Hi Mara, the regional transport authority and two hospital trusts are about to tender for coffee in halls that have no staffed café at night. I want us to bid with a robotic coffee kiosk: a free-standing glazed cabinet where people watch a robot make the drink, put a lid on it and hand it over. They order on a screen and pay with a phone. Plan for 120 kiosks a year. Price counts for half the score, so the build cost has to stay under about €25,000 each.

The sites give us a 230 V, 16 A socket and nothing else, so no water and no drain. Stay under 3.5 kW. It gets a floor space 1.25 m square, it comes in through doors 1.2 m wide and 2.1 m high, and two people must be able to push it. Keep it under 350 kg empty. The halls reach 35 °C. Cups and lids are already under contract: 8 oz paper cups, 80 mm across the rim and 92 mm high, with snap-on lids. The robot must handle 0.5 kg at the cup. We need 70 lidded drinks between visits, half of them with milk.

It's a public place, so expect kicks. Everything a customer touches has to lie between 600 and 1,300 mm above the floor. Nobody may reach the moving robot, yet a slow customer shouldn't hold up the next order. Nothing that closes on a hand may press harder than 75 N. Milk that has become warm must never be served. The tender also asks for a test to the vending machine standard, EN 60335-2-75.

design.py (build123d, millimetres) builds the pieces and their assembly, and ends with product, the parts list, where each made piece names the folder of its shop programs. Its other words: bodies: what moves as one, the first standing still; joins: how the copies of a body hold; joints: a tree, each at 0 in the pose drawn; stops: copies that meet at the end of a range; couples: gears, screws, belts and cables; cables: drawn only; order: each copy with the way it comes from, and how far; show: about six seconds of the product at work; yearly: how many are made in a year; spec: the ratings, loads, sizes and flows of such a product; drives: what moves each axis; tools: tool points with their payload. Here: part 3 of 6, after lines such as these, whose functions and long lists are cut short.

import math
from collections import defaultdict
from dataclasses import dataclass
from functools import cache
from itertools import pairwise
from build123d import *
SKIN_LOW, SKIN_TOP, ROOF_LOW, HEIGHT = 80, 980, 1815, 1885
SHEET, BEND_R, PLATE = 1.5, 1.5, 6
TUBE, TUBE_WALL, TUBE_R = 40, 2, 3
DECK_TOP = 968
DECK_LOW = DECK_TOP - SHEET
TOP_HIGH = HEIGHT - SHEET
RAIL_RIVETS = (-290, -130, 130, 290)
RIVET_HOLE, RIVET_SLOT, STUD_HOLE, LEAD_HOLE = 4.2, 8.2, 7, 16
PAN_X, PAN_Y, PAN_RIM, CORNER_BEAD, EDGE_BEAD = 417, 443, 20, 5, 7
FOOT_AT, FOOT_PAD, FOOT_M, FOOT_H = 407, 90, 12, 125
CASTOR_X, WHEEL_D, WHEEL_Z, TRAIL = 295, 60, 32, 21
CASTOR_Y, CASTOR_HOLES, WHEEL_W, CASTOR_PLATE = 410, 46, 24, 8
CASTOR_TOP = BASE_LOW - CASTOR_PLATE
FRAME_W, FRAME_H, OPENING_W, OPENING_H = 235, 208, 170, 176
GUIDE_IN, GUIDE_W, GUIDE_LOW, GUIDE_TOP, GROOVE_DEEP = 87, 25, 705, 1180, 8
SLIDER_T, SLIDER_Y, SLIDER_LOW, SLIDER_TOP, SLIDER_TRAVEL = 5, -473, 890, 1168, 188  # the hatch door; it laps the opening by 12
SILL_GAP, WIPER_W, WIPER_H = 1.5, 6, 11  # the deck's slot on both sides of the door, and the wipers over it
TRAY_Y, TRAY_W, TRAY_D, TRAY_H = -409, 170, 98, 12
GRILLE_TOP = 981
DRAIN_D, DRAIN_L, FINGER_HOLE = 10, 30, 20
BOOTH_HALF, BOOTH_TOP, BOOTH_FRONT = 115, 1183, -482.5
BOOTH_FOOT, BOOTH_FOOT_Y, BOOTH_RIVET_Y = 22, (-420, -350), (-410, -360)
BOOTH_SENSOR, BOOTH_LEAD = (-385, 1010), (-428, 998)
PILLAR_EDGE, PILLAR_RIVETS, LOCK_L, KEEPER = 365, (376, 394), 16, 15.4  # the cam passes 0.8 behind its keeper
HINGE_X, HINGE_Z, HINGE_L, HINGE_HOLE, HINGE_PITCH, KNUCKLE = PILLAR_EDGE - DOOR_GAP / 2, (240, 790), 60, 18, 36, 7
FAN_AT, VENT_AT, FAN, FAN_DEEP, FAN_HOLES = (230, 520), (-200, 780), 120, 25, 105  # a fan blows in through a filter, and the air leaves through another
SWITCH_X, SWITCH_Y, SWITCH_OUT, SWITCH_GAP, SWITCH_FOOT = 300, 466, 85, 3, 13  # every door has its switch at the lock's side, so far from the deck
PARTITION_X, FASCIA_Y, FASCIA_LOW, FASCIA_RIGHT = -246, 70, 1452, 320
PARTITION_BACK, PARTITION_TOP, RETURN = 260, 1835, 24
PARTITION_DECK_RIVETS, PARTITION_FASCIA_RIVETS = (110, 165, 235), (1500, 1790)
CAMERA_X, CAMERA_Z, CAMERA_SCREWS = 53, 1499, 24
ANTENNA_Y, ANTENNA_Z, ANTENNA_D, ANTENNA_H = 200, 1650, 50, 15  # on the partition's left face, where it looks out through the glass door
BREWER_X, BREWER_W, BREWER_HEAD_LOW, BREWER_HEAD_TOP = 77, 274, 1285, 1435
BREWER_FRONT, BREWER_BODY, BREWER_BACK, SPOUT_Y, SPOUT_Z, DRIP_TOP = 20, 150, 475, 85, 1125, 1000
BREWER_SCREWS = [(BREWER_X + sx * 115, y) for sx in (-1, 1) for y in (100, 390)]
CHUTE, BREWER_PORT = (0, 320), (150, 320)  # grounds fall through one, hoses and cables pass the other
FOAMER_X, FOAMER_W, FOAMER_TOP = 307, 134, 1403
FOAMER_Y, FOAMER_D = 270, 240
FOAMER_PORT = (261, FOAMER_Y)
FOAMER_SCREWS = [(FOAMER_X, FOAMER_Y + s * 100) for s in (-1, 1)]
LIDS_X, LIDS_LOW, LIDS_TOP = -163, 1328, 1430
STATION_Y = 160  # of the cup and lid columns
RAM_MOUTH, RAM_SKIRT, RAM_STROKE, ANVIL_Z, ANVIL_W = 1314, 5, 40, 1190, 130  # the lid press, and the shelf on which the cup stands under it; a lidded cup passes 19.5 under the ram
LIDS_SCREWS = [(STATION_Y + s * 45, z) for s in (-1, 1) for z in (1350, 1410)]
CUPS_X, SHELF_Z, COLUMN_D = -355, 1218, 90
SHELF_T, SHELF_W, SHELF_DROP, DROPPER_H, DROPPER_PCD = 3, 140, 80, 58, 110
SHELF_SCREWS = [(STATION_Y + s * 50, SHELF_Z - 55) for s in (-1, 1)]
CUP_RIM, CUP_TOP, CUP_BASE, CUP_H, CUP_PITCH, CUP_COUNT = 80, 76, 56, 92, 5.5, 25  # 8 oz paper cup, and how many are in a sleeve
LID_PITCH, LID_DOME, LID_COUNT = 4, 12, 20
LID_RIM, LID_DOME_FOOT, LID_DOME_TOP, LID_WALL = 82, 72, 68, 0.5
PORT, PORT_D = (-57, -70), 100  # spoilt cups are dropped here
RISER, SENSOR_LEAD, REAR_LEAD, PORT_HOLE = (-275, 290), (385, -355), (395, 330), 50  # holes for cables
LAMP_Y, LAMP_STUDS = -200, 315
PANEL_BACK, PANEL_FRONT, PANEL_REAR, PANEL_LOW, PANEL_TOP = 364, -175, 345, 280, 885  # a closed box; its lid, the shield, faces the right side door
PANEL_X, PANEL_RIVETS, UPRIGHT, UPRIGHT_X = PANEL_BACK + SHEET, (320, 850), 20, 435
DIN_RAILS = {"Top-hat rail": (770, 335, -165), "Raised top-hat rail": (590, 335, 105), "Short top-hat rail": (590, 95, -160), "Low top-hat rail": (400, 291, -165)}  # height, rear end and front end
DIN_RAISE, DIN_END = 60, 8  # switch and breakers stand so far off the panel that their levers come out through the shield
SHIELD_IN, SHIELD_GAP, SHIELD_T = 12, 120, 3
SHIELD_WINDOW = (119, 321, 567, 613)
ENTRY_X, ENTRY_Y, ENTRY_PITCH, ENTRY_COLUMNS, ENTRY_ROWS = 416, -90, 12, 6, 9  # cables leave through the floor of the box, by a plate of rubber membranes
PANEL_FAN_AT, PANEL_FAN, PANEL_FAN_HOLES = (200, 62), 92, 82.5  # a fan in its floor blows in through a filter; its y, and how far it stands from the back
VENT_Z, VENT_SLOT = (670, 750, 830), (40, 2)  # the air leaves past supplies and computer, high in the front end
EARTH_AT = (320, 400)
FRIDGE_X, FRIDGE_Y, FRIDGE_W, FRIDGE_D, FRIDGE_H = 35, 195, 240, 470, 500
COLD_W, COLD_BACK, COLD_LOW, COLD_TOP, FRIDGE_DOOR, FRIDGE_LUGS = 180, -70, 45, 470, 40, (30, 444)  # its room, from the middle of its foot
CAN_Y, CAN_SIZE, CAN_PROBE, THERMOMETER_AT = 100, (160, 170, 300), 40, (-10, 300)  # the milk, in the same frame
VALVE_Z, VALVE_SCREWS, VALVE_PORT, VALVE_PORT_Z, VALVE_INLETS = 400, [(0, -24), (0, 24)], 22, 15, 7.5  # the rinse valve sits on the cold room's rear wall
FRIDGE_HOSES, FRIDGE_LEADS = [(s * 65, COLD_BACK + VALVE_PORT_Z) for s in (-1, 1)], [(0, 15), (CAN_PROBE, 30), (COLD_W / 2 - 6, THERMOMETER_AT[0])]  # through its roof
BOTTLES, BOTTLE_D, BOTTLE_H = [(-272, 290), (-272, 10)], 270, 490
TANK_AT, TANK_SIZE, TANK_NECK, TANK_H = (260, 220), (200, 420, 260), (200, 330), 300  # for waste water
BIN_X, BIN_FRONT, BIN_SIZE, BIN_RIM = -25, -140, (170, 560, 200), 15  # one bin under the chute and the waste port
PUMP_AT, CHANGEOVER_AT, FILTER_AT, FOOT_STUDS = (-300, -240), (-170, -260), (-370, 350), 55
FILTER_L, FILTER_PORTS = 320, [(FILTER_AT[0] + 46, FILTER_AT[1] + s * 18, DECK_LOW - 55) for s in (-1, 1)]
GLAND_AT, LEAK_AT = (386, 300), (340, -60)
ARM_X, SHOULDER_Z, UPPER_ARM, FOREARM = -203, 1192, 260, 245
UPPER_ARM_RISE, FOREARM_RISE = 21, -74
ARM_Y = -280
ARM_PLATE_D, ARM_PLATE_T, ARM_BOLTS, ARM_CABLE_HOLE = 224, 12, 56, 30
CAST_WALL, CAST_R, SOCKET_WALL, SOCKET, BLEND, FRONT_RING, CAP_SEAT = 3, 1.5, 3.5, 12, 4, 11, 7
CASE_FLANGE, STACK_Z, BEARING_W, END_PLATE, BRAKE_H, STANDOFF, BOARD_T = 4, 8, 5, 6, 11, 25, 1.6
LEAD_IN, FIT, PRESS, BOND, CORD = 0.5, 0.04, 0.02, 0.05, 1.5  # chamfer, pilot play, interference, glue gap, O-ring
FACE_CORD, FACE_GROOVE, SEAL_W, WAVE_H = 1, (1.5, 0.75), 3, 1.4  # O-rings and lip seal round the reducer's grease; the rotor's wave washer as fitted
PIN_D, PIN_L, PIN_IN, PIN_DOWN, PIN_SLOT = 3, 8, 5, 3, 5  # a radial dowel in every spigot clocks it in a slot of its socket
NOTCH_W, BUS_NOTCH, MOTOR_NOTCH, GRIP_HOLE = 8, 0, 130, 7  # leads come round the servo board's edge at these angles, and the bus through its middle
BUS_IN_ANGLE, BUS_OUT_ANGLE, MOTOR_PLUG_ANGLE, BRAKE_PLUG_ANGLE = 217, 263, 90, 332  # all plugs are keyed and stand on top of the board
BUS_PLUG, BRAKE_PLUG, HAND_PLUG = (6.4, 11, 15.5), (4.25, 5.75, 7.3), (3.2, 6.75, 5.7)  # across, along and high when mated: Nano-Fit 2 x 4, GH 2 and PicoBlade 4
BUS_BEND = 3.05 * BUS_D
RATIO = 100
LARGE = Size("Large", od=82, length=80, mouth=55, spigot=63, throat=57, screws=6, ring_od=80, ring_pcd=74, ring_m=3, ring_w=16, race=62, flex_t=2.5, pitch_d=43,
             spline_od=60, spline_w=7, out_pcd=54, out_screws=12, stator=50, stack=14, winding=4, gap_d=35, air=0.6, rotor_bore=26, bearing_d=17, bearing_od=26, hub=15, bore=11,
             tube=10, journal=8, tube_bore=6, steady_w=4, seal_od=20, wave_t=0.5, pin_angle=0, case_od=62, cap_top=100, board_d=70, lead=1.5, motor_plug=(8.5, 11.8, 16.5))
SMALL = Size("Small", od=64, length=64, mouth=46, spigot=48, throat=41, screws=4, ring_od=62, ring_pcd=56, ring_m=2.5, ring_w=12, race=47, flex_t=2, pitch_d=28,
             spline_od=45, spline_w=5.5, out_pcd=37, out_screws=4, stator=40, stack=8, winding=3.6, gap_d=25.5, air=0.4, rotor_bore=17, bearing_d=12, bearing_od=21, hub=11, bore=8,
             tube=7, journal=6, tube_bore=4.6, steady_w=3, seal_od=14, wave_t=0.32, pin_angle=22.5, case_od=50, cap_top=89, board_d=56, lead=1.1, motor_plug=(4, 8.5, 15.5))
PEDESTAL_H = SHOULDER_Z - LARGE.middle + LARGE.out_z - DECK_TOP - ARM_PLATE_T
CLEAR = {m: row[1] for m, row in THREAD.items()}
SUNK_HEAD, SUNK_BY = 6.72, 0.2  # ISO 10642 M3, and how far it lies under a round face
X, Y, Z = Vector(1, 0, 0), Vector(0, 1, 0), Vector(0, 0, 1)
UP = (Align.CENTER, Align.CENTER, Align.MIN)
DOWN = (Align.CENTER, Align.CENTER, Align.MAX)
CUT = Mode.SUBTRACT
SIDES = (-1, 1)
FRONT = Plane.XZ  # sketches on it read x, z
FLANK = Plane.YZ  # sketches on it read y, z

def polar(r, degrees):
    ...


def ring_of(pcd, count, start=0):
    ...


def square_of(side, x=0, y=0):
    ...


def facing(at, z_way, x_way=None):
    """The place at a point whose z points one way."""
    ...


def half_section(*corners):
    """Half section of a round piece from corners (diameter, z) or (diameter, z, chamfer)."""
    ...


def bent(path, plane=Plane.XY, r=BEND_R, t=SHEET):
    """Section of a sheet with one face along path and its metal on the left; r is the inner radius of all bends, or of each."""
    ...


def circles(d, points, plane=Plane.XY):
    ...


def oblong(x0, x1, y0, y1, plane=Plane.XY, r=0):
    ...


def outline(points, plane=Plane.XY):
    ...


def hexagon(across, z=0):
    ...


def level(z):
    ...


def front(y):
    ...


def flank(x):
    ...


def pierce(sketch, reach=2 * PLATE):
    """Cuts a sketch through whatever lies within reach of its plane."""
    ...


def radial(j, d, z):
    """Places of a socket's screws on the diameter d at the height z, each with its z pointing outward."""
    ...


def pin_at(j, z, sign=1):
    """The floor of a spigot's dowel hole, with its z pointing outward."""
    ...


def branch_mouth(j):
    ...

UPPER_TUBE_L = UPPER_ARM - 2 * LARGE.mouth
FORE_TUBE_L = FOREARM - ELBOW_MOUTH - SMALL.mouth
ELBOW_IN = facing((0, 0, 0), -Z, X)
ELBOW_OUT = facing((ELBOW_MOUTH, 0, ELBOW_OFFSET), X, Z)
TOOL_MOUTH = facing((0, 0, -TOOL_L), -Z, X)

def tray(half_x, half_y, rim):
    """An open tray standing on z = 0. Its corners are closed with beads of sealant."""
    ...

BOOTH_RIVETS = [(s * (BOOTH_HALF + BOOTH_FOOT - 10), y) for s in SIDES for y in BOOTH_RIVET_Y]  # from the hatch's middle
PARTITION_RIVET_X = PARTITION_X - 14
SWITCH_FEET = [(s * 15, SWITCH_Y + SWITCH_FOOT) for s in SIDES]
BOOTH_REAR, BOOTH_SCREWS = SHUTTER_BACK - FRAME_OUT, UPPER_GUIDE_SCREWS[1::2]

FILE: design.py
@cache
def make_grille():
    half, end, high = TRAY_D / 2 - 3.5, TRAY_W / 2 - CORNER_BEAD - 0.5, GRILLE_TOP - DECK_TOP - SHEET
    with BuildPart() as grille:
        extrude(bent([(half, 0), (half, high), (-half, high), (-half, 0)], FLANK), amount=end, both=True)
        with BuildSketch(level(high)) as openings:
            with Locations((11, 0)):
                with GridLocations(11, 0, 11, 1):
                    SlotOverall(TRAY_D - 34, 4, rotation=90)
            with Locations((FINGER_HOLE - 3 - end, 0)):
                Circle(FINGER_HOLE / 2)  # it is lifted out by this
        pierce(openings.sketch, 2)
    return grille.part


@cache
def make_drain_spigot():
    with BuildPart() as spigot:
        Cylinder(DRAIN_D / 2, DRAIN_L, align=DOWN)
        Hole(DRAIN_D / 2 - 1)
    return spigot.part


@cache
def make_sill_wiper():
    """The one behind the hatch door, from the door's middle plane; its lip bears on the door."""
    face = SLIDER_T / 2
    foot = face + SILL_GAP + 0.2
    with BuildPart() as wiper:
        extrude(outline([(foot, 0), (foot + WIPER_W, 0), (foot + WIPER_W, 4), (face - 0.3, WIPER_H), (face - 0.3, WIPER_H - 1.5), (foot, WIPER_H - 4)], FLANK), amount=GUIDE_IN, both=True)
    return wiper.part


@cache
def make_booth():
    """Hatch frame and guides close its front, and the shutter the opening in its rear wall."""
    relief, inside, (fore, rear) = BEND_R + SHEET + 1, BOOTH_HALF - SHEET, BOOTH_FOOT_Y
    with BuildPart() as booth:
        extrude(bent([(BOOTH_HALF, BOOTH_FRONT), (BOOTH_HALF, BOOTH_REAR), (-BOOTH_HALF, BOOTH_REAR), (-BOOTH_HALF, BOOTH_FRONT)], level(DECK_TOP)), amount=BOOTH_TOP - relief - DECK_TOP, dir=Z)
        extrude(bent([(BOOTH_REAR, BOOTH_TOP - 10), (BOOTH_REAR, BOOTH_TOP), (BOOTH_FRONT, BOOTH_TOP)], FLANK), amount=BOOTH_HALF - relief, both=True)
        pierce(oblong(fore - 2, rear + 2, 0, DECK_TOP + relief, FLANK), BOOTH_HALF + 1)
        for s in SIDES:
            extrude(bent([(s * inside, DECK_TOP + 10), (s * inside, DECK_TOP), (s * (BOOTH_HALF + BOOTH_FOOT), DECK_TOP)][::s], front(fore)), amount=rear - fore, dir=Y)
        pierce(oblong(-GUIDE_IN, GUIDE_IN, 0, SKIN_TOP + OPENING_H, front(BOOTH_REAR), r=5), 2)
        pierce(circles(CLEAR[4], BOOTH_SCREWS, front(BOOTH_REAR)), 2)
        pierce(circles(RIVET_HOLE, BOOTH_RIVETS, level(DECK_TOP)), 2)
        pierce(circles(12.3, [BOOTH_SENSOR], flank(BOOTH_HALF)))
        pierce(circles(LEAD_HOLE, [BOOTH_LEAD], flank(BOOTH_HALF)))
    return booth.part


# ================================================================ stations
@cache
def make_partition():
    near, start = FASCIA_Y + SHEET, BEND_R + SHEET + 1
    with BuildPart() as wall:
        extrude(bent([(PARTITION_X - RETURN, near), (PARTITION_X, near), (PARTITION_X, PARTITION_BACK), (PARTITION_X - RETURN, PARTITION_BACK)], level(DECK_TOP + start)),
                amount=PARTITION_TOP - DECK_TOP - start, dir=Z)
        extrude(bent([(PARTITION_X - RETURN, DECK_TOP), (PARTITION_X, DECK_TOP), (PARTITION_X, DECK_TOP + RETURN)], front(near + start)), amount=PARTITION_BACK - near - 2 * start, dir=Y)
        pierce(circles(RIVET_HOLE, [(PARTITION_RIVET_X, y) for y in PARTITION_DECK_RIVETS], level(DECK_TOP)), 2)
        pierce(circles(RIVET_HOLE, [(PARTITION_RIVET_X, z) for z in PARTITION_FASCIA_RIVETS], front(near)))
        pierce(circles(CLEAR[5], LIDS_SCREWS + SHELF_SCREWS, flank(PARTITION_X)))
    return wall.part


@cache
def make_switch_bracket():
    with BuildPart() as bracket:
        extrude(bent([(SWITCH_Y - SHEET, SWITCH_OUT + 15), (SWITCH_Y - SHEET, 0), (SWITCH_Y + SWITCH_FOOT + 9, 0)], FLANK), amount=RETURN, both=True)
        pierce(circles(12.3, [(0, SWITCH_OUT)], front(SWITCH_Y)))
        pierce(circles(RIVET_HOLE, SWITCH_FEET))
    return bracket.part


FASCIA_RIVETS = [(x, TOP_HIGH - TUBE / 2) for x in RAIL_RIVETS[1:]]


@cache
def make_fascia():
    start, left = BEND_R + SHEET + 1, PARTITION_X - RETURN
    with BuildPart() as fascia:
        extrude(oblong(left, FASCIA_RIGHT - start - 1, FASCIA_LOW + start + 1, TOP_HIGH - 4, front(FASCIA_Y)), amount=-SHEET)
        extrude(bent([(FASCIA_RIGHT - RETURN, FASCIA_Y), (FASCIA_RIGHT, FASCIA_Y), (FASCIA_RIGHT, FASCIA_Y + RETURN)], level(FASCIA_LOW + start + 1)), amount=PARTITION_TOP - FASCIA_LOW - start - 1, dir=Z)
        extrude(bent([(FASCIA_Y, FASCIA_LOW + RETURN), (FASCIA_Y, FASCIA_LOW), (FASCIA_Y + RETURN, FASCIA_LOW)], flank(PARTITION_X + 2)), amount=FASCIA_RIGHT - start - PARTITION_X - 3, dir=X)
        pierce(circles(RIVET_HOLE, FASCIA_RIVETS + [(PARTITION_RIVET_X, z) for z in PARTITION_FASCIA_RIVETS], front(FASCIA_Y)))
        pierce(circles(CLEAR[4], [(CAMERA_X + s * CAMERA_SCREWS, CAMERA_Z) for s in SIDES], front(FASCIA_Y)))
        pierce(circles(LEAD_HOLE, [(CAMERA_X, CAMERA_Z)], front(FASCIA_Y)))
    return fascia.part


SHELF_EDGE = CUPS_X - 77
SHELF_SENSOR = (STATION_Y, SHELF_Z - 45)
DROPPER_SCREWS = ring_of(DROPPER_PCD, 4, 45)


@cache
def make_cup_shelf():
    wall = PARTITION_X - SHEET
    with BuildPart() as shelf:
        extrude(bent([(wall, SHELF_Z - SHELF_DROP), (wall, SHELF_Z), (SHELF_EDGE, SHELF_Z), (SHELF_EDGE, SHELF_Z - 62)], front(STATION_Y), SHELF_T, SHELF_T), amount=SHELF_W / 2, both=True)
        pierce(circles(COLUMN_D, [(CUPS_X, STATION_Y)], level(SHELF_Z)))
        pierce(circles(CLEAR[4], [(CUPS_X + x, STATION_Y + y) for x, y in DROPPER_SCREWS], level(SHELF_Z)))
        pierce(circles(CLEAR[5], SHELF_SCREWS, flank(wall)))
        pierce(circles(12.3, [SHELF_SENSOR], flank(SHELF_EDGE)))
    return shelf.part


COLUMN_SEAT, COLUMN_WALL = 14, 3

CUP_COLUMN_Z, LID_COLUMN_Z = SHELF_Z + DROPPER_H - COLUMN_SEAT, LIDS_TOP - COLUMN_SEAT


@cache
def make_column(low, top):
    with BuildPart() as column:
        with BuildSketch():
            Circle(COLUMN_D / 2)
            Circle(COLUMN_D / 2 - COLUMN_WALL, mode=CUT)
        extrude(amount=top - low)
    return column.part


@cache
def make_waste_port():
    with BuildPart() as port:
        revolve(half_section((PORT_D - 6, -30), (PORT_D - 0.6, -30, LEAD_IN), (PORT_D - 0.6, 0), (PORT_D + 16, 0), (PORT_D + 16, 3, 2), (PORT_D - 6, 3, 1)), Axis.Z)
    return port.part


@cache
def make_dropper():
    """Ring of scroll cams with its gear motor; the cams are one ledge"""
    seat = DROPPER_H - COLUMN_SEAT
    with BuildPart() as dropper:
        extrude(oblong(-26, 26, 0, 112, r=8), amount=DROPPER_H)
        Cylinder(65, DROPPER_H, align=UP)
        chamfer(dropper.edges().group_by(Axis.Z)[-1], 3)
        revolve(half_section((0, 0), (CUP_TOP + 1, 0), (CUP_TOP + 1, 8), (CUP_RIM + 3, 8), (CUP_RIM + 3, seat), (COLUMN_D + 0.2, seat), (COLUMN_D + 0.2, DROPPER_H), (0, DROPPER_H)), Axis.Z, mode=CUT)
        extrude(circles(4, DROPPER_SCREWS), amount=10, mode=CUT)
    return dropper.part


@cache
def make_cup_stack():
    """One sleeve, from the underside of its lowest rim; the nested rims are one cylinder"""
    high, floor = 3 + (CUP_COUNT - 1) * CUP_PITCH, 3 + CUP_COUNT * CUP_PITCH - CUP_H
    with BuildPart() as stack:
        revolve(half_section((0, 3 - CUP_H), (CUP_BASE, 3 - CUP_H), (CUP_TOP - 0.6, 0), (CUP_RIM, 0), (CUP_RIM, high), (CUP_TOP - 0.9, high), (CUP_BASE + 0.2, floor), (0, floor)), Axis.Z)
    return stack.part


RAM_STEM, RAM_COLLAR, RAM_TOP = 84, 94, LIDS_LOW + RAM_STROKE + 9


@cache
def make_lid_dispenser():
    """Its ram brings a lid down and presses it on the cup, which stands on the anvil; the lid feed and the ram's drive aren't drawn"""
    half, stem, collar = LIDS_X - PARTITION_X, RAM_STEM + 0.3, RAM_COLLAR + 0.3
    with BuildPart() as unit:
        extrude(oblong(-half, half, -74, 74, level(LIDS_LOW), r=8), amount=LIDS_TOP - LIDS_LOW)
        revolve(half_section((0, LIDS_LOW), (stem, LIDS_LOW), (stem, LIDS_LOW + 5), (collar, LIDS_LOW + 5), (collar, RAM_TOP), (0, RAM_TOP)), Axis.Z, mode=CUT)
        extrude(circles(COLUMN_D + 0.2, [(0, 0)], level(LID_COLUMN_Z)), amount=COLUMN_SEAT, mode=CUT)
        extrude(circles(5, [(y - STATION_Y, z) for y, z in LIDS_SCREWS], flank(-half)), amount=12, mode=CUT)
    return unit.part


@cache
def make_lid_ram():
    """Its skirt centres the lid, its land presses on the lid's rim alone, and the dome stands free in the room above."""
    land, bore, room = RAM_MOUTH + RAM_SKIRT, LID_RIM + 0.6, LID_DOME_FOOT + 2
    with BuildPart() as ram:
        revolve(half_section((0, land + LID_DOME + 2), (room, land + LID_DOME + 2), (room, land), (bore, land), (bore, land - 1.5), (LID_RIM + 8, RAM_MOUTH), (LID_RIM + 16, RAM_MOUTH, 2),
                             (LID_RIM + 16, LIDS_LOW - 1), (RAM_STEM, LIDS_LOW - 1), (RAM_STEM, RAM_TOP - 4), (RAM_COLLAR, RAM_TOP - 4), (RAM_COLLAR, RAM_TOP), (0, RAM_TOP)), Axis.Z)
    return ram.part


@cache
def make_anvil():
    """It shares the cup shelf's screws."""
    with BuildPart() as anvil:
        extrude(bent([(LIDS_X + CUP_BASE / 2 + 10, ANVIL_Z), (PARTITION_X, ANVIL_Z), (PARTITION_X, SHELF_Z - SHELF_DROP)], front(STATION_Y), SHELF_T, SHELF_T), amount=ANVIL_W / 2, both=True)
        fillet(anvil.edges().filter_by(Axis.Z).group_by(Axis.X)[-1], 40)
        pierce(circles(CLEAR[5], SHELF_SCREWS, flank(PARTITION_X)))
    return anvil.part


@cache
def make_lid_stack():
    """One sleeve; the nested lids are one cylinder"""
    high = LID_COUNT * LID_PITCH
    with BuildPart() as stack:
        revolve(half_section((0, LID_DOME + LID_WALL), (LID_DOME_TOP + 1, LID_DOME + LID_WALL), (LID_DOME_FOOT + 1, 0), (LID_RIM, 0), (LID_RIM, high), (LID_DOME_FOOT, high),
                             (LID_DOME_TOP, high + LID_DOME), (0, high + LID_DOME)), Axis.Z)
    return stack.part


BREWER_TOP = FASCIA_LOW - 7


@cache
def make_brewer():
    """Bean-to-cup machine; x is measured from its middle."""
    half = BREWER_W / 2
    with BuildPart() as machine:
        extrude(oblong(-half, half, BREWER_BODY, BREWER_BACK, level(DECK_TOP), r=12), amount=BREWER_TOP - DECK_TOP)
        extrude(oblong(-half, half, BREWER_FRONT, BREWER_BODY + 30, level(BREWER_HEAD_LOW), r=12), amount=BREWER_HEAD_TOP - BREWER_HEAD_LOW)
        extrude(oblong(-half, half, BREWER_FRONT, BREWER_BODY + 30, level(DECK_TOP), r=12), amount=DRIP_TOP - DECK_TOP)
        extrude(oblong(-36, 36, SPOUT_Y - 26, BREWER_BODY + 30, level(SPOUT_Z + 22), r=20), amount=BREWER_HEAD_LOW - SPOUT_Z - 22)
        extrude(circles(10, [(s * 11, SPOUT_Y) for s in SIDES], level(SPOUT_Z)), amount=22)
        with BuildSketch(level(DRIP_TOP)):
            with Locations((0, SPOUT_Y)):
                with GridLocations(16, 0, 15, 1):
                    Rectangle(6, 104)
        extrude(amount=-8, mode=CUT)  # drip grille
        extrude(circles(5, [(x - BREWER_X, y) for x, y in BREWER_SCREWS], level(DECK_TOP)), amount=12, mode=CUT)
        for (x, y), d in ((CHUTE, 90), (BREWER_PORT, PORT_HOLE + 10)):
            extrude(circles(d, [(x - BREWER_X, y)], level(DECK_TOP)), amount=30, mode=CUT)
    return machine.part


@cache
def make_brewer_display():
    with BuildPart() as display:
        extrude(oblong(-110, 110, BREWER_HEAD_LOW + 14, BREWER_HEAD_TOP - 12, front(BREWER_FRONT), r=4), amount=2)
    return display.part


@cache
def make_hopper():
    with BuildPart() as hopper:
        loft([oblong(-40, 40, -60, 60, r=20), oblong(-62, 62, -95, 95, level(50), r=20), oblong(-62, 62, -95, 95, level(150), r=20)], ruled=True)
        extrude(oblong(-64, 64, -97, 97, level(150), r=22), amount=10)
    return hopper.part


@cache
def make_foamer():
    with BuildPart() as unit:
        extrude(oblong(-FOAMER_W / 2, FOAMER_W / 2, -FOAMER_D / 2, FOAMER_D / 2, r=10), amount=FOAMER_TOP - DECK_TOP)
        chamfer(unit.edges().group_by(Axis.Z)[-1], 4)
        extrude(circles(5, [(0, y - FOAMER_Y) for _, y in FOAMER_SCREWS]), amount=12, mode=CUT)
        extrude(circles(ARM_CABLE_HOLE + 7, [(FOAMER_PORT[0] - FOAMER_X, 0)]), amount=30, mode=CUT)
    return unit.part


@cache
def make_camera():
    with BuildPart() as camera:
        Sphere(27, arc_size1=0, align=UP)
        revolve(half_section((0, 0), (70, 0), (70, 12, 3), (0, 12)), Axis.Z)
        extrude(circles(4, ring_of(2 * CAMERA_SCREWS, 2)), amount=9, mode=CUT)
    return camera.part


@cache
def make_antenna():
    with BuildPart() as antenna:
        revolve(half_section((0, 0), (ANTENNA_D, 0), (ANTENNA_D, ANTENNA_H, 3), (0, ANTENNA_H)), Axis.Z)
    return antenna.part


@cache
def make_lamp():
    with BuildPart() as lamp:
        extrude(oblong(20 - LAMP_STUDS, LAMP_STUDS - 20, -25, 25, r=6), amount=-18)
        extrude(oblong(-12 - LAMP_STUDS, LAMP_STUDS + 12, -15, 15, r=4), amount=-SHEET)
        pierce(circles(STUD_HOLE, ring_of(2 * LAMP_STUDS, 2)))
    return lamp.part


@cache
def make_sensor(nose):
    """M12 x 1 barrel, its face nose ahead of z = 0. Two nuts set its gap; the front one is drawn as a collar"""
    with BuildPart() as sensor:
        revolve(half_section((0, -40), (8, -40), (8, -30), (12, -30), (12, nose, 0.5), (0, nose)), Axis.Z)
        extrude(hexagon(17), amount=3)
    return sensor.part


@cache
def make_grommet(hole):
    """Its inner lip, which is folded to go through the hole"""
    with BuildPart() as grommet:
        revolve(half_section((hole - 6, 2), (hole + 5, 2, 0.8), (hole + 5, 0), (hole, 0), (hole, -SHEET), (hole + 1.6, -SHEET), (hole + 1.6, -SHEET - 2, 0.8), (hole - 6, -SHEET - 2)), Axis.Z)
    return grommet.part


# ================================================================ inside the cabinet
PANEL = facing((PANEL_BACK, 0, 0), X, Y)  # in this frame x and y read the kiosk's y and z, and z points to the side door
PANEL_MID, PANEL_HALF = Pos((PANEL_FRONT + PANEL_REAR) / 2, (PANEL_LOW + PANEL_TOP) / 2), ((PANEL_REAR - PANEL_FRONT) / 2, (PANEL_TOP - PANEL_LOW) / 2)
SHIELD_POSTS = [(y, z) for y in (PANEL_FRONT + SHIELD_IN, PANEL_REAR - SHIELD_IN) for z in (PANEL_LOW + SHIELD_IN, PANEL_TOP - SHIELD_IN)]
DIN_SCREWS = {rail: [(rear - DIN_END, z), (fore + DIN_END, z)] for rail, (z, rear, fore) in DIN_RAILS.items()}
PANEL_STUDS = SHIELD_POSTS + [p for points in DIN_SCREWS.values() for p in points]  # flush, so that the back has no open hole
PANEL_RIVET_AT = [(z, UPRIGHT_X - PANEL_BACK) for z in PANEL_RIVETS]
PANEL_GLAND, PANEL_ENTRY = (GLAND_AT[1], GLAND_AT[0] - PANEL_BACK), (ENTRY_Y, ENTRY_X - PANEL_BACK)
PANEL_FAN_SCREWS = square_of(PANEL_FAN_HOLES, *PANEL_FAN_AT)
RAISED_RAIL = "Raised top-hat rail"


def entry_outline(by, plane=Plane.XY):
    """The cut-out for the entry plate, or so much more."""
    half_x, half_y = ENTRY_ROWS * ENTRY_PITCH / 2 + 2 + by, ENTRY_COLUMNS * ENTRY_PITCH / 2 + 2 + by
    return oblong(-half_x, half_x, -half_y, half_y, plane, r=4 + by)


@cache
def make_electric_panel():
    with BuildPart() as panel:
        add(PANEL_MID * tray(*PANEL_HALF, SHEET + SHIELD_GAP))
        pierce(circles(5, PANEL_STUDS + [EARTH_AT]), 2)
        for end in (PANEL_FRONT, PANEL_REAR):
            pierce(circles(RIVET_HOLE, PANEL_RIVET_AT, flank(end)))
        pierce(circles(20.5, [PANEL_GLAND], front(PANEL_LOW)))
        pierce(Pos(PANEL_ENTRY[0], 0, PANEL_ENTRY[1]) * entry_outline(0, front(PANEL_LOW)))
        pierce(circles(PANEL_FAN - 4, [PANEL_FAN_AT], front(PANEL_LOW)))
        pierce(circles(CLEAR[4], PANEL_FAN_SCREWS, front(PANEL_LOW)))
        with BuildSketch(flank(PANEL_FRONT)) as vents:
            with Locations(*[(z, VENT_SLOT[0] / 2 + 15) for z in VENT_Z]):
                with GridLocations(4 * VENT_SLOT[1], 0, 10, 1):
                    SlotOverall(*VENT_SLOT, rotation=90)
        pierce(vents.sketch)
    return panel.part


@cache
def make_entry_plate(pierced):
    """z points down out of the box. A membrane stays shut until a cable is pushed through it"""
    with BuildPart() as plate:
        extrude(entry_outline(4), amount=2)
        extrude(entry_outline(0), amount=-SHEET)
        extrude(entry_outline(0.8, level(-SHEET)), amount=-2)
        for x, y, d in pierced:
            pierce(circles(d, [(y - ENTRY_Y, x - ENTRY_X)]))
    return plate.part


@cache
def make_shield():
    with BuildPart() as shield:
        extrude(oblong(PANEL_FRONT, PANEL_REAR, PANEL_LOW, PANEL_TOP, r=3), amount=SHIELD_T)
        pierce(circles(CLEAR[5], SHIELD_POSTS))
        pierce(oblong(*SHIELD_WINDOW, r=4))
    return shield.part


def hat_section(fill):
    """Top-hat rail 35 x 7.5, or with fill the room that a clip leaves for it."""
    half = [(13.5, 0), (13.5, 6.5), (17.5, 6.5), (17.5, 7.5)] + ([] if fill else [(12.5, 7.5), (12.5, 1)])
    return outline(half + [(-y, z) for y, z in reversed(half)], FLANK)


@cache
def make_din_rail(name):  # EN 60715
    _, rear, fore = DIN_RAILS[name]
    with BuildPart() as rail:
        extrude(Pos(fore, 0, 0) * hat_section(False), amount=rear - fore, dir=X)
        pierce(circles(CLEAR[5], [(y, 0) for y, _ in DIN_SCREWS[name]]))
    return rail.part


@cache
def make_din_device(wide, high, deep):
    """Clipped on a top-hat rail, with terminals on both shoulders."""
    shoulder = deep - 20
    with BuildPart() as device:
        extrude(outline([(-high / 2, 2), (high / 2, 2), (high / 2, shoulder), (high / 4, shoulder), (high / 4, deep), (-high / 4, deep), (-high / 4, shoulder), (-high / 2, shoulder)], FLANK), amount=wide / 2, both=True)
        pierce(hat_section(True), wide)
        with BuildSketch(level(shoulder)):
            with GridLocations(18, 0.75 * high, max(int(wide / 18), 1), 2):
                Rectangle(7, 7)
        extrude(amount=-4, mode=CUT)
    return device.part


@cache
def make_stop_button():  # 22 mm, its head in front of z = 0
    with BuildPart() as button:
        revolve(half_section((0, -40), (20, -40), (20, -14), (22, -14), (22, 0), (29, 0), (29, 8), (22, 8), (22, 16), (40, 16), (40, 28, 5), (0, 28)), Axis.Z)
    return button.part


@cache
def make_release_button():  # 22 mm, flush
    with BuildPart() as button:
        revolve(half_section((0, -40), (20, -40), (20, -14), (22, -14), (22, 0), (29, 0), (29, 9, 1.5), (23, 9), (23, 8), (0, 8)), Axis.Z)
    return button.part


@cache
def make_gland():  # M20 x 1.5
    with BuildPart() as gland:
        revolve(half_section((0, -10), (20, -10), (20, 0), (22, 0), (22, 26, 3), (0, 26)), Axis.Z)
        extrude(hexagon(24), amount=5)
        Hole(4.6)
    return gland.part


@cache
def make_plug():  # CEE 7/7
    with BuildPart() as plug:
        revolve(half_section((0, 0), (14, 0), (20, 22), (36, 28), (36, 52), (0, 52)), Axis.Z)
        extrude(circles(4.8, ring_of(19, 2), level(52)), amount=19)
    return plug.part


FRIDGE_FACE, FRIDGE_PIN = FRIDGE_D / 2 - FRIDGE_DOOR, (10 - FRIDGE_W / 2, FRIDGE_D / 2 - 10)
VALVE_INSERTS = [(x, VALVE_Z + y) for x, y in VALVE_SCREWS]


@cache
def make_fridge():
    pin_x, pin_y = FRIDGE_PIN
    with BuildPart() as fridge:
        extrude(oblong(-FRIDGE_W / 2, FRIDGE_W / 2, -FRIDGE_D / 2, FRIDGE_FACE - 6, r=10), amount=FRIDGE_H)
        extrude(oblong(20 - FRIDGE_W / 2, FRIDGE_W / 2 - 20, 0, FRIDGE_FACE, level(COLD_LOW - 10)), amount=COLD_TOP - COLD_LOW + 20)  # door seal
        extrude(oblong(-COLD_W / 2, COLD_W / 2, COLD_LOW, COLD_TOP, front(COLD_BACK), r=6), amount=FRIDGE_D, dir=Y, mode=CUT)
        for z in FRIDGE_LUGS:  # the door lifts off these pins
            extrude(oblong(pin_x - 7, pin_x + 7, FRIDGE_FACE - 20, pin_y + 7, level(z), r=6), amount=-4)
            extrude(circles(6, [FRIDGE_PIN], level(z)), amount=8)
        extrude(circles(4, VALVE_INSERTS, front(COLD_BACK)), amount=10, mode=CUT)
        for d, points in ((6, FRIDGE_HOSES), (3, FRIDGE_LEADS)):  # each has a bung, which isn't drawn
            extrude(circles(d, points, level(COLD_TOP - 5)), amount=FRIDGE_H, mode=CUT)
    return fridge.part


@cache
def make_fridge_door():
    """It clears the floor pan's rim."""
    low, high = FRIDGE_LUGS
    with BuildPart() as door:
        extrude(oblong(-FRIDGE_W / 2, FRIDGE_W / 2, FRIDGE_FACE, FRIDGE_D / 2, level(low), r=10), amount=FRIDGE_H - low)
        extrude(oblong(-FRIDGE_W, FRIDGE_PIN[0] + 11, 0, FRIDGE_D, level(high)), amount=-16, mode=CUT)  # for the upper lug
        for z in FRIDGE_LUGS:
            extrude(circles(6.1, [FRIDGE_PIN], level(z)), amount=9, mode=CUT)
        extrude(oblong(FRIDGE_W / 2 - 45, FRIDGE_W / 2 - 20, 280, 420, front(FRIDGE_D / 2), r=8), amount=20, mode=CUT)  # grip
    return door.part


@cache
def make_milk_can():
    wide, deep, high = CAN_SIZE
    with BuildPart() as can:
        extrude(oblong(-wide / 2, wide / 2, -deep / 2, deep / 2, r=20), amount=high)
        extrude(oblong(2 - wide / 2, wide / 2 - 2, 2 - deep / 2, deep / 2 - 2, level(2), r=18), amount=high, mode=CUT)
    return can.part


@cache
def make_can_lid():
    """The suction hose passes its middle, and the empty sensor reaches down beside it."""
    wide, deep, high = CAN_SIZE
    with BuildPart() as lid:
        extrude(oblong(-2.5 - wide / 2, wide / 2 + 2.5, -2.5 - deep / 2, deep / 2 + 2.5, level(2), r=22.5), amount=-12)
        extrude(oblong(-0.5 - wide / 2, wide / 2 + 0.5, -0.5 - deep / 2, deep / 2 + 0.5, r=20.5), amount=-10, mode=CUT)
        extrude(circles(12, [(CAN_PROBE, 0)]), amount=16)
        extrude(circles(5, [(CAN_PROBE, 0)]), amount=25 - high)
        pierce(circles(6.5, [(0, 0)]))
    return lid.part


@cache
def make_thermometer():
    with BuildPart() as probe:
        extrude(oblong(-6, 6, 0, 40, r=2), amount=12)
    return probe.part


@cache
def make_valve(hole):
    """One of the two inlets on the left is open to the outlet on the right, and the other is shut."""
    with BuildPart() as valve:
        extrude(oblong(-14, 14, -31, 31, r=5), amount=3)
        extrude(oblong(-14, 14, -15, 15, r=3), amount=26)
        extrude(circles(28, [(0, 0)], level(26)), amount=34)
        extrude(circles(9, [(s * VALVE_INLETS, VALVE_PORT_Z) for s in SIDES], FLANK), amount=-VALVE_PORT)
        extrude(circles(9, [(0, VALVE_PORT_Z)], FLANK), amount=VALVE_PORT)
        pierce(circles(hole, VALVE_SCREWS))
    return valve.part


@cache
def make_bottle():
    r = BOTTLE_D
    with BuildPart() as bottle:
        revolve(half_section((0, 6), (200, 6), (210, 0), (r, 0, 15), (r, 370), (r - 60, 410), (56, 440), (56, BOTTLE_H), (50, BOTTLE_H), (50, 438), (r - 63, 407), (r - 4, 368),
                             (r - 4, 8, 9), (0, 8)), Axis.Z)
    return bottle.part


@cache
def make_bottle_cap():
    with BuildPart() as cap:
        revolve(half_section((8.5, 0), (56.5, 0), (56.5, -20), (60, -20), (60, 2, 1), (8.5, 2)), Axis.Z)
        extrude(circles(12, [(17, 0)], level(2)), amount=14)  # head of the empty sensor; its probe runs down the suction hose
    return cap.part


@cache
def make_bin():
    """From its rim's underside."""
    wide, deep, high = BIN_SIZE
    with BuildPart() as tub:
        extrude(oblong(-wide / 2, wide / 2, -deep / 2, deep / 2, level(4), r=20), amount=-high)
        extrude(oblong(-wide / 2 - BIN_RIM, wide / 2 + BIN_RIM, -deep / 2, deep / 2 + 2 * BIN_RIM, r=4), amount=4)  # its rear end is the grip
        extrude(oblong(2.5 - wide / 2, wide / 2 - 2.5, 2.5 - deep / 2, deep / 2 - 2.5, level(4), r=17.5), amount=2.5 - high, mode=CUT)
    return tub.part


@cache
def make_waste_tank():
    (wide, deep, high), neck = TANK_SIZE, [(TANK_NECK[0] - TANK_AT[0], TANK_NECK[1] - TANK_AT[1])]
    with BuildPart() as tank:
        for wall, mode in ((0, Mode.ADD), (2, CUT)):
            extrude(oblong(wall - wide / 2, wide / 2 - wall, wall - deep / 2, deep / 2 - wall, level(wall), r=20 - wall), amount=high - 2 * wall, mode=mode)
            extrude(circles(68 - 2 * wall, neck, level(high - 4)), amount=TANK_H - high + 4, mode=mode)
        extrude(oblong(-12, 12, -70, 70, level(high), r=8), amount=35)
        pierce(oblong(-55, 55, high, high + 24, FLANK, r=8), 15)  # handle
    return tank.part


@cache
def make_tank_cap():
    """It takes the three drain hoses, and its float hangs into the tank."""
    with BuildPart() as cap:
        revolve(half_section((0, 0), (68.5, 0), (68.5, -15), (74, -15), (74, 6, 2), (0, 6)), Axis.Z)
        extrude(circles(8, [(12, 18)]), amount=-TANK_H + TANK_SIZE[2] - 40)
        extrude(circles(18, [(12, 18)], level(TANK_SIZE[2] - TANK_H - 35)), amount=18)
    return cap.part


def stud_foot():
    with BuildSketch() as foot:
        RectangleRounded(2 * FOOT_STUDS + 24, 70, 8)
        with GridLocations(2 * FOOT_STUDS, 0, 2, 1):
            Circle(STUD_HOLE / 2, mode=CUT)
    return foot.sketch


@cache
def make_pump():
    with BuildPart() as pump:
        extrude(stud_foot(), amount=3)
        Box(60, 50, 20, align=UP)
        extrude(circles(64, [(0, 48)], front(30)), amount=100)
        extrude(oblong(-38, 38, 12, 86, front(30), r=12), amount=-40)
        extrude(circles(12, [(s * 20, 50) for s in SIDES], level(86)), amount=16)  # outlet and inlet
    return pump.part


@cache
def make_filter():
    """It hangs under the deck; the cartridge comes off its head with a quarter turn, and is drawn as one piece with it"""
    with BuildPart() as cartridge:
        extrude(Rot(0, 0, 90) * stud_foot(), amount=-3)
        revolve(half_section((0, 0), (70, 0), (70, -70), (88, -82), (88, 14 - FILTER_L), (68, -FILTER_L), (0, -FILTER_L)), Axis.Z)
        extrude(circles(12, [(y - FILTER_AT[1], z - DECK_LOW) for _, y, z in FILTER_PORTS], FLANK), amount=FILTER_PORTS[0][0] - FILTER_AT[0])
    return cartridge.part


@cache
def make_leak_probe():
    with BuildPart() as probe:
        extrude(oblong(-20, 20, -12, 12, r=4), amount=12)
    return probe.part


# ================================================================ door fittings: z points out of the door's face
def lock_section(d, flats, plane=Plane.XY):
    with BuildSketch(plane) as section:
        Circle(d / 2)
        Rectangle(d, flats, mode=Mode.INTERSECT)
    return section.sketch


@cache
def make_lock_barrel():
    with BuildPart() as barrel:
        revolve(half_section((0, 0), (23, 0), (23, 2.5, 1), (0, 2.5)), Axis.Z)
        extrude(lock_section(19, 16), amount=-LOCK_L)
        Hole(6.55)
    return barrel.part


@cache
def make_lock_plug():
    with BuildPart() as plug:
        extrude(circles(13, [(0, 0)], level(2.5)), amount=-LOCK_L - 2.7)
        extrude(oblong(-4, 4, -4, 4, level(-LOCK_L - 0.2)), amount=-1.8)
        extrude(oblong(-3.75, 3.75, -1, 1, level(2.5)), amount=-10, mode=CUT)
        extrude(circles(5, [(0, 0)], level(-LOCK_L - 2)), amount=8, mode=CUT)
    return plug.part


@cache
def make_lock_cam():
    with BuildPart() as cam:
        extrude(oblong(-35, 8, -8, 8, level(-LOCK_L - 0.2), r=5), amount=-2)
        pierce(oblong(-4.02, 4.02, -4.02, 4.02, level(-LOCK_L)))
        for s in SIDES:  # ramps draw the door in
            extrude(outline([(s * 3, -LOCK_L - 0.2), (s * 8, -LOCK_L - 0.2), (s * 8, -LOCK_L - 1.6)], flank(-12)), amount=30, dir=-X, mode=CUT)
    return cam.part


@cache
def make_hinge_leaf(side):
    """The pin runs along y; the fixed leaf (side 1) has the pin and the outer knuckles."""
    third = HINGE_L / 6
    with BuildPart() as leaf:
        extrude(oblong(*sorted((side * (KNUCKLE / 2 + 0.5), side * 30)), -HINGE_L / 2, HINGE_L / 2), amount=SHEET)
        for y0, y1 in ((-HINGE_L / 2, -third), (third, HINGE_L / 2)) if side > 0 else ((0.1 - third, third - 0.1),):
            extrude(circles(KNUCKLE, [(0, KNUCKLE / 2)], front(y1)), amount=y1 - y0)
            extrude(oblong(*sorted((0, side * KNUCKLE)), y0, y1), amount=SHEET)
        extrude(circles(4 if side > 0 else 4.1, [(0, KNUCKLE / 2)], FRONT), amount=HINGE_L / 2, both=True, mode=Mode.ADD if side > 0 else CUT)
        pierce(circles(RIVET_HOLE, [(side * HINGE_HOLE, s * HINGE_PITCH / 2) for s in SIDES]))
    return leaf.part


@cache
def make_fan(side, holes):  # frame and rotor are one piece
    half, hub = side / 2, 0.175 * side
    root, tip = hub - 2.5, half - 4.5
    with BuildPart() as fan:
        extrude(oblong(-half, half, -half, half, r=6), amount=-FAN_DEEP)
        Hole(half - 2)
        Cylinder(hub, FAN_DEEP, align=DOWN)
        with Locations((0, 0, 1.5 - FAN_DEEP)):
            Box(side - 2, 5, 3)
            Box(5, side - 2, 3)
        with Locations(*[Rot(0, 0, k * 360 / 7) * Pos((root + tip) / 2, 0, -11) * Rot(35, 0, 0) for k in range(7)]):
            Box(tip - root, hub + 5, 1.5)
        pierce(circles(4, square_of(holes)), FAN_DEEP)
    return fan.part


@cache
def make_fan_filter(side, holes):
    half = side / 2 + 2
    with BuildPart() as guard:
        extrude(oblong(-half, half, -half, half, r=6), amount=6)
        with BuildSketch() as slots:
            with GridLocations(0, 10, 1, side // 12):
                Rectangle(0.75 * side, 6)
        pierce(slots.sketch)
        pierce(circles(CLEAR[4], square_of(holes)))
    return guard.part


# ================================================================ feet and castors, each about the floor under its axis
@cache
def make_foot_pad():
    with BuildPart() as pad:
        revolve(half_section((0, 0), (FOOT_PAD, 0), (FOOT_PAD, 7, 2), (30, 14), (0, 14)), Axis.Z)
    return pad.part


@cache
def make_foot_stem():
    with BuildPart() as stem:
        revolve(half_section((0, 14), (FOOT_M, 14), (FOOT_M, FOOT_H, 1), (0, FOOT_H)), Axis.Z)
        extrude(hexagon(19, 14), amount=14)
    return stem.part


@cache
def make_castor_head():
    with BuildPart() as head:
        extrude(oblong(-30, 30, -30, 30, level(CASTOR_TOP), r=6), amount=-2.5)
        revolve(half_section((0, 78), (20, 78), (20, 80.95), (10, 80.95), (10, 85.05), (44, 85.05), (44, CASTOR_TOP), (0, CASTOR_TOP)), Axis.Z)
        pierce(circles(CLEAR[6], square_of(CASTOR_HOLES), level(CASTOR_TOP)))
    return head.part


@cache
def make_castor_fork():
    leg = [(20, 82), (22, 64), (9 - TRAIL, WHEEL_Z - 8), (-5 - TRAIL, WHEEL_Z - 10), (-11 - TRAIL, WHEEL_Z), (-18, 82)]
    with BuildPart() as fork:
        extrude(circles(52, [(0, 0)], level(81)), amount=4)
        pierce(circles(10.1, [(0, 0)], level(81)))
        for s in SIDES:
            extrude(outline(leg, front(s * (WHEEL_W / 2 + 0.5))), amount=2.5, dir=s * Y)
        extrude(circles(8, [(-TRAIL, WHEEL_Z)], FRONT), amount=WHEEL_W / 2 + 6, both=True)
    return fork.part


@cache
def make_castor_wheel():
    half = WHEEL_W / 2
    with BuildPart() as wheel:
        side = [(8.1, half), (18, half), (20, half - 3), (WHEEL_D - 18, half - 3), (WHEEL_D - 16, half), (WHEEL_D, half, 3)]
        revolve(half_section(*side, *[(c[0], -c[1], *c[2:]) for c in reversed(side)]), Axis.Z)
    return wheel.part


# ================================================================ assembly
PLACES, BODIES = defaultdict(list), defaultdict(list, cabinet=[])
JOINS, JOINTS, COUPLES, STOPS, DRIVES, CABLES = [], [], [], [], [], []
HERE = Location()
AROUND = [Rot(0, 0, a) for a in (0, 90, 180, 270)]  # front, right, rear, left
GLAZED = [AROUND[0], AROUND[1], AROUND[3]]


def spot(frame, *point):
    return [round(v, 4) for v in (frame * Pos(Vector(*point))).position]


def way_in(frame, way):
    return [round(v, 6) for v in (frame * Pos(way)).position - frame.position]


def join(kind, copies, *others):
    JOINS.extend([a, b, kind] for a in copies for other in others for b in other)


class Bench:
    """What is put together in one place, step by step. Places and ways are given in its frame."""

    def __init__(self, name, frame=HERE, body="cabinet"):
        self.name, self.frame, self.body, self.steps = name, frame, body, []

    def at(self, frame, body="cabinet"):
        """The same bench, with places given in another frame."""
        other = Bench(self.name, frame, body)
        other.steps = self.steps
        return other

    def lay(self, piece, *places, body=None):
        first = len(PLACES[piece]) + 1
        PLACES[piece] += [self.frame * at for at in places or [HERE]]
        copies = [f"{piece}-{k}" for k in range(first, len(PLACES[piece]) + 1)]
        BODIES[body or self.body] += copies
        return copies

    def step(self, copies, way=None, travel=0):
        """The way is the side that they come from, or a list of moves from their place outward."""
        if isinstance(way, list):
            how = {"path": [way_in(self.frame, move) for move in way]}
        elif isinstance(way, str):
            how = {"in_place": way}
        else:
            how = {"from": way_in(self.frame, way), "travel": travel} if way else {}
        self.steps.append({"put": copies, **how})
        return copies

    def put(self, piece, *places, way=None, travel=0, body=None):
        return self.step(self.lay(piece, *places, body=body), way, travel)

    def fasten(self, piece, places, travel, body=None, then=()):
        """Screws, nuts and rivets come down their own axes; then lists the moves that bring them there."""
        by_way = defaultdict(list)
        for at in places:
            by_way[tuple(way_in(at, Z))].append(at)
        return [copy for way, group in by_way.items() for copy in self.put(piece, *group, way=[Vector(way) * travel, *then] if then else Vector(way), travel=travel, body=body)]

    def screw(self, kind, m, length, places, body=None, then=()):
        """In arm, hand, door drives and castors, screws and plain nuts get medium thread locker, but none on hatch door and shutter: it cracks polycarbonate."""
        return self.fasten(f"{kind} screw M{m}x{length}", places, length + 2, body, then)

    def clinch(self, piece, places, sheet, length=12):
        """Studs are pressed in from the sheet's far face."""
        join("press", self.put(piece, *places, way=-Vector(way_in(places[0], Z)), travel=length + 2), sheet)

    def earth(self, stud, at, sheet):
        """An earth stud with its nut, at a place on the inner face of a sheet; the wire leaves along the place's x."""
        self.clinch(stud, [at * Pos(0, 0, -SHEET)], sheet)
        self.fasten("Flange nut M5", [at], 12)
        return self.frame * at

    def rivet(self, grip, places, body=None):
        return self.fasten(f"Rivet for {grip} mm", places, 12, body)

    def sensor(self, piece, at, wall, then=()):
        """Its collar lies on one side of a wall and its nut on the other."""
        sensor = self.fasten(piece, [at], 45)
        self.fasten("Sensor nut", [at * facing((0, 0, -wall), -Z, X)], 42, then=then)
        return sensor

    def take(self, bench, way=None, travel=0):
        self.steps.append({"group": bench.name, "steps": bench.steps})
        self.step(["@" + bench.name], way, travel)


def on(plane, points, way=Z):
    """Places at points of a plane, with their z along a way of the frame."""
    return [facing(plane.from_local_coords(p), way) for p in points]


def hinge(name, fixed, moving, frame, axis=Z, **words):
    JOINTS.append({"name": name, "type": "hinge", "on": fixed, "moves": moving, "at": spot(frame, 0, 0, 0), "axis": way_in(frame, axis), **words})


def slide(name, fixed, moving, frame, axis, **words):
    hinge(name, fixed, moving, frame, axis, type="slide", **words)


def leg(corners, r, body="cabinet", frame=HERE):
    """Points of a cable that runs straight from corner to corner, with bends of the radius r."""
    points = [Vector(p) for p in corners]
    ways = [(b - a).normalized() for a, b in pairwise(points)]
    marks = [(points[0], ways[0])]
    for corner, (before, after) in zip(points[1:], pairwise(ways)):
        back = r * math.tan(math.radians(before.get_angle(after)) / 2)
        marks += [(corner - before * back, before), (corner + after * back, after)]
    marks.append((points[-1], ways[-1]))
    return [[body, spot(frame, *p), way_in(frame, way)] for k, (p, way) in enumerate(marks) if k == 0 or (p - marks[k - 1][0]).length > 1]


def cable(d, *legs, finish="black rubber"):
    CABLES.append({"d": d, "finish": finish, "through": [point for part in legs for point in part]})


def run(d, *corners, finish="grey plastic"):
    cable(d, leg(corners, 3.5 * d), finish=finish)


# ---------------------------------------------------------------- a joint of the arm
def plug_at(j, angle, inward=0):
    return Rot(0, 0, angle) * Pos(j.plug_r - inward, 0, j.board_z + BOARD_T)

def build_joint(name, j, housing, output, inner, outer, turn_range, rated, peak, housing_moves=False, grip="Cable grip"):
    """housing and output are the frames of its two sides; inner and outer name the links before and after it."""
    case_body, out_body = (outer, inner) if housing_moves else (inner, outer)
    rotor, size, clocked = f"{name} rotor", j.name, housing.inverse() * output
    bench, high = Bench(f"{name} joint", housing, case_body), j.cap_top - j.out_z + SOCKET
    circle = lambda pcd, count, z, way=Z, start=0: on(level(z), ring_of(pcd, count, start), way)

    def bearing(on_bench, z, way):
        rings = on_bench.lay(f"{size} bearing outer ring", Pos(0, 0, z), body=case_body), on_bench.lay(f"{size} bearing inner ring", Pos(0, 0, z), body=rotor)
        on_bench.step(rings[0] + rings[1], way, j.post_z / 2)
        return rings

    # Both bearings are pressed on the shaft. The front one is glued in the case; the rear one slides in the end plate against a wave washer.
    case = bench.put(f"{size} motor case")
    spindle = Bench(f"{name} shaft", housing, rotor)
    shaft = spindle.put(f"{size} rotor shaft")
    front_outer, front_inner = bearing(spindle, 3 - BEARING_W, -Z)
    bench.take(spindle, Z, high)
    stator, magnets = bench.lay(f"{size} stator", Pos(0, 0, STACK_Z)), bench.lay(f"{size} magnet rotor", Pos(0, 0, STACK_Z), body=rotor)
    bench.step(stator + bench.lay(f"{size} windings", Pos(0, 0, STACK_Z)) + magnets, Z, j.board_z)
    _, rear_inner = bearing(bench, j.rear_bearing_z, Z)
    bench.put(f"{size} wave washer", Pos(0, 0, j.rear_bearing_z + BEARING_W), way=Z, travel=30)
    bench.put(f"{size} end plate", way=Z, travel=30)
    bench.step(bench.lay(f"{size} brake") + bench.lay(f"{size} brake disc", body=rotor), Z, 20)
    bench.screw("Cap", 2.5, 14, circle(j.case_pcd, 3, j.brake_z + 2))
    motor_ring = bench.put(f"{size} rotor encoder ring", way=Z, travel=10, body=rotor)
    steady = bench.lay(f"{size} tube bearing outer ring", Pos(0, 0, j.steady_z), body=rotor)
    bench.step(steady + bench.lay(f"{size} tube bearing inner ring", Pos(0, 0, j.steady_z), body=out_body), Z, 12)
    bench.put(f"{size} case seal", Pos(0, 0, 4), way="opened")
    sunk = FACE_GROOVE[1] - FACE_CORD / 2
    bench.put(f"{size} flexspline seal", Pos(0, 0, sunk - CASE_FLANGE), way=-Z, travel=35)
    flexspline, roller, generator = bench.lay(f"{size} flexspline"), bench.lay(f"{size} roller bearing outer ring"), bench.lay(f"{size} wave generator", body=rotor)
    turning = bench.lay(f"{size} roller bearing inner ring", clocked, body=out_body) + bench.lay(f"{size} circular spline", clocked, body=out_body)
    bench.step(flexspline + roller + generator + turning, -Z, 35)

    hollow = Bench(f"{name} output", output, out_body)
    flange = hollow.put(f"{size} output flange")
    lip_seal = hollow.put(f"{size} lip seal", Pos(0, 0, j.seal_z), way=Z, travel=10)
    tube = hollow.put(f"{size} cable tube", way=Z, travel=15)
    hollow.put(f"{size} spline seal", Pos(0, 0, j.out_z - sunk), way=Z, travel=high)
    bench.take(hollow, -Z, high)
    bench.screw("Cap", 3, 20, [clocked * at for at in on(level(j.flange_end + 3.5), j.out_holes, -Z)], out_body)
    output_ring = bench.put(f"{size} output encoder ring", clocked, way=Z, travel=10, body=out_body)
    bench.put(f"{size} housing", way=Z, travel=j.board_z + 5)
    bench.screw("Cap", j.ring_m, round(10 * j.ring_m), circle(j.ring_pcd, j.screws, j.ring_z, -Z))
    guard = bench.put(f"{size} guard ring", way=-Z, travel=30)
    pin = bench.fasten("Clocking dowel", [clocked * pin_at(j, j.out_z - PIN_DOWN)], PIN_L, out_body)  # the encoder's zero is set with it in line with the branch

    bench.fasten("Board standoff", circle(j.case_pcd, 3, j.brake_z + 2, start=60), j.length)
    drive = Bench(f"{name} drive", housing, case_body)
    bus_in, bus_out, motor_plug, brake_plug = plug_at(j, BUS_IN_ANGLE, 1.4), plug_at(j, BUS_OUT_ANGLE, 1.4), plug_at(j, MOTOR_PLUG_ANGLE), plug_at(j, BRAKE_PLUG_ANGLE)
    join("solder", drive.put(f"{size} servo board", Pos(0, 0, j.board_z)), drive.put(f"{size} encoder reader", way=-Z, travel=10), drive.fasten("Bus plug", [bus_in, bus_out], 10),
         drive.fasten(f"{size} motor plug", [motor_plug], 10), drive.fasten("Brake plug", [brake_plug], 10))
    drive.put(grip, Pos(0, 0, j.board_z), way=Z, travel=10)
    bench.take(drive, Z, 35)
    bench.fasten("Board standoff", circle(j.case_pcd, 3, j.board_z + BOARD_T, start=60), 35)

    def close(on_bench):
        """The cap goes on when the joint is coupled and its cables are plugged."""
        lid = Bench(f"{name} lid", housing, case_body)
        lid.put(f"{size} cap")
        lid.put(f"{size} cap seal", Pos(0, 0, j.length - CAP_SEAT + 4), way="opened")
        on_bench.at(housing).take(lid, Z, 35)
        on_bench.at(housing, case_body).screw("Cap", 2.5, 8, circle(j.case_pcd, 3, j.post_z + 3.4, start=60))

    join("press", shaft, front_inner, rear_inner, generator, motor_ring)
    join("press", flange, tube, lip_seal, pin)
    for kind, a, b in (("glue", front_outer, case), ("glue", steady, motor_ring), ("press", guard, roller), ("glue", stator, case), ("glue", shaft, magnets), ("glue", tube, output_ring)):
        join(kind, a, b)
    hinge(name, inner, outer, housing, range=turn_range)
    hinge(rotor, case_body, rotor, housing)
    COUPLES.append({"follows": rotor, "drive": name, "ratio": -(RATIO + 1) if housing_moves else RATIO + 1, "between": generator + (flexspline if housing_moves else turning[1:]), "unit": True})
    DRIVES.append({"joint": name, "by": stator + magnets, "rated": rated, "peak": peak, "speed": 180, "brake": True})

    top, slot_r, in_case = j.board_z + BOARD_T, j.case_pcd / 2 + 0.5, lambda corners, r: leg(corners, r, case_body, housing)
    for k in (-1, 0, 1):  # three phases
        x, over, (nx, ny) = k * j.lead, top + j.motor_plug[2] + 3.3 * j.lead, polar(j.plug_r + 1.5 + k * j.lead, MOTOR_NOTCH)
        pole = -k * j.motor_plug[1] / 3.4, j.plug_r
        cable(j.lead, in_case([(x, j.stator / 2 - 2.4, j.lead_z), (x, slot_r, j.lead_z), (x, slot_r, j.brake_z + 5), (nx, ny, j.board_z - 4), (nx, ny, over), (*pole, over), (*pole, top + j.motor_plug[2])], 3.1 * j.lead),
              finish="red plastic")
    for k in SIDES:  # the brake's coil
        coil, edge, pole, over = polar(j.plug_r - 4.5, 3 * k - 10), (j.plug_r + 2 + k / 2, -2.8), polar(j.plug_r, BRAKE_PLUG_ANGLE + 1.5 * k), top + BRAKE_PLUG[2] + 3
        cable(0.8, in_case([(*coil, j.brake_z + BRAKE_H), (*coil, j.brake_z + BRAKE_H + 3), (*edge, j.board_z - 5), (*edge, over), (*pole, over), (*pole, top + BRAKE_PLUG[2])], 2.6), finish="blue plastic")
    plugged, side = top + BUS_PLUG[2], (j.plug_r + 2, 0)
    crown, arrives, leaves = plugged + BUS_BEND + 0.3, polar(j.plug_r, BUS_IN_ANGLE), polar(j.plug_r - 1.4, BUS_OUT_ANGLE)
    bench.through = leg([(0, 0, j.flange_end), (0, 0, j.out_z)], 0, out_body, output) + in_case([(0, 0, j.board_z), (0, 0, crown), (*arrives, crown), (*arrives, plugged)], BUS_BEND)
    bench.branch = in_case([(*leaves, plugged), (*leaves, crown), (*side, crown), (*side, j.middle), (side[0] + BUS_BEND + 0.5, 0, j.middle)], BUS_BEND)
    bench.close = close
    return bench


def backward(points):
    return [[body, at, [-v for v in way]] for body, at, way in reversed(points)]


def couple_up(bench, j, mouth, body):
    """The radial screws of a socket."""
    bench.screw("Sunk", 3, 10, [mouth * at for at in radial(j, j.branch - 2 * SUNK_BY, -SOCKET / 2)], body)


# ---------------------------------------------------------------- the arm's frames, from the base out
into = lambda j, mouth: mouth * Pos(0, 0, -j.out_z)  # the output of a joint that sits in a socket
onto = lambda j, output, mouth: output * Pos(0, 0, j.out_z) * mouth.inverse()  # a piece whose socket sits on an output
beyond = lambda j, tube, length: tube * Pos(0, 0, length) * Rot(180, 0, 0) * branch_mouth(j).inverse()  # the housing at a tube's far end
ARM_BASE = Pos(ARM_X, ARM_Y, DECK_TOP)
PEDESTAL_TOP = ARM_BASE * Pos(0, 0, ARM_PLATE_T + PEDESTAL_H)
OUTPUT_1 = into(LARGE, PEDESTAL_TOP)
HOUSING_1 = OUTPUT_1 * Rot(0, 0, 90)
OUTPUT_2 = into(LARGE, HOUSING_1 * branch_mouth(LARGE))
HOUSING_2 = OUTPUT_2 * Rot(0, 0, 90 - UPPER_ARM_RISE)
UPPER_TUBE = HOUSING_2 * branch_mouth(LARGE)
HOUSING_3 = beyond(LARGE, UPPER_TUBE, UPPER_TUBE_L)
OUTPUT_3 = HOUSING_3 * Rot(0, 0, 180 + UPPER_ARM_RISE - FOREARM_RISE)
ELBOW = onto(LARGE, OUTPUT_3, ELBOW_IN)
FORE_TUBE = ELBOW * ELBOW_OUT
HOUSING_4 = beyond(SMALL, FORE_TUBE, FORE_TUBE_L)
OUTPUT_4 = HOUSING_4 * Rot(0, 0, -FOREARM_RISE)
HOUSING_5 = onto(SMALL, OUTPUT_4, branch_mouth(SMALL))
OUTPUT_5 = HOUSING_5 * Rot(0, 0, 180)
HOUSING_6 = onto(SMALL, OUTPUT_5, branch_mouth(SMALL))
OUTPUT_6 = HOUSING_6 * Rot(0, 0, 180)
HAND = onto(SMALL, OUTPUT_6, TOOL_MOUTH)

# ---------------------------------------------------------------- the arm
TURN, SHOULDER_SWING, ELBOW_SWING = 175, 125, 140  # the controller's limits each way from the middle; it also keeps the arm off glass and stations
LEAN, BENT = 90 - UPPER_ARM_RISE, UPPER_ARM_RISE - FOREARM_RISE
LARGE_TORQUE, SMALL_TORQUE = (29, 70), (5, 11)  # N m; rated is the lesser of the reducer's rating and 70 % of motor x ratio, peak is the reducer's
base = build_joint("base", LARGE, HOUSING_1, OUTPUT_1, "cabinet", "turret", [-TURN, TURN], *LARGE_TORQUE, housing_moves=True)
shoulder = build_joint("shoulder", LARGE, HOUSING_2, OUTPUT_2, "turret", "upper arm", [-SHOULDER_SWING - LEAN, SHOULDER_SWING - LEAN], *LARGE_TORQUE, housing_moves=True)
elbow = build_joint("elbow", LARGE, HOUSING_3, OUTPUT_3, "upper arm", "forearm", [-ELBOW_SWING - BENT, ELBOW_SWING - BENT], *LARGE_TORQUE)
pitch = build_joint("wrist 1", SMALL, HOUSING_4, OUTPUT_4, "forearm", "inner wrist", [-TURN, TURN], *SMALL_TORQUE)
yaw = build_joint("wrist 2", SMALL, HOUSING_5, OUTPUT_5, "inner wrist", "outer wrist", [-TURN, TURN], *SMALL_TORQUE)
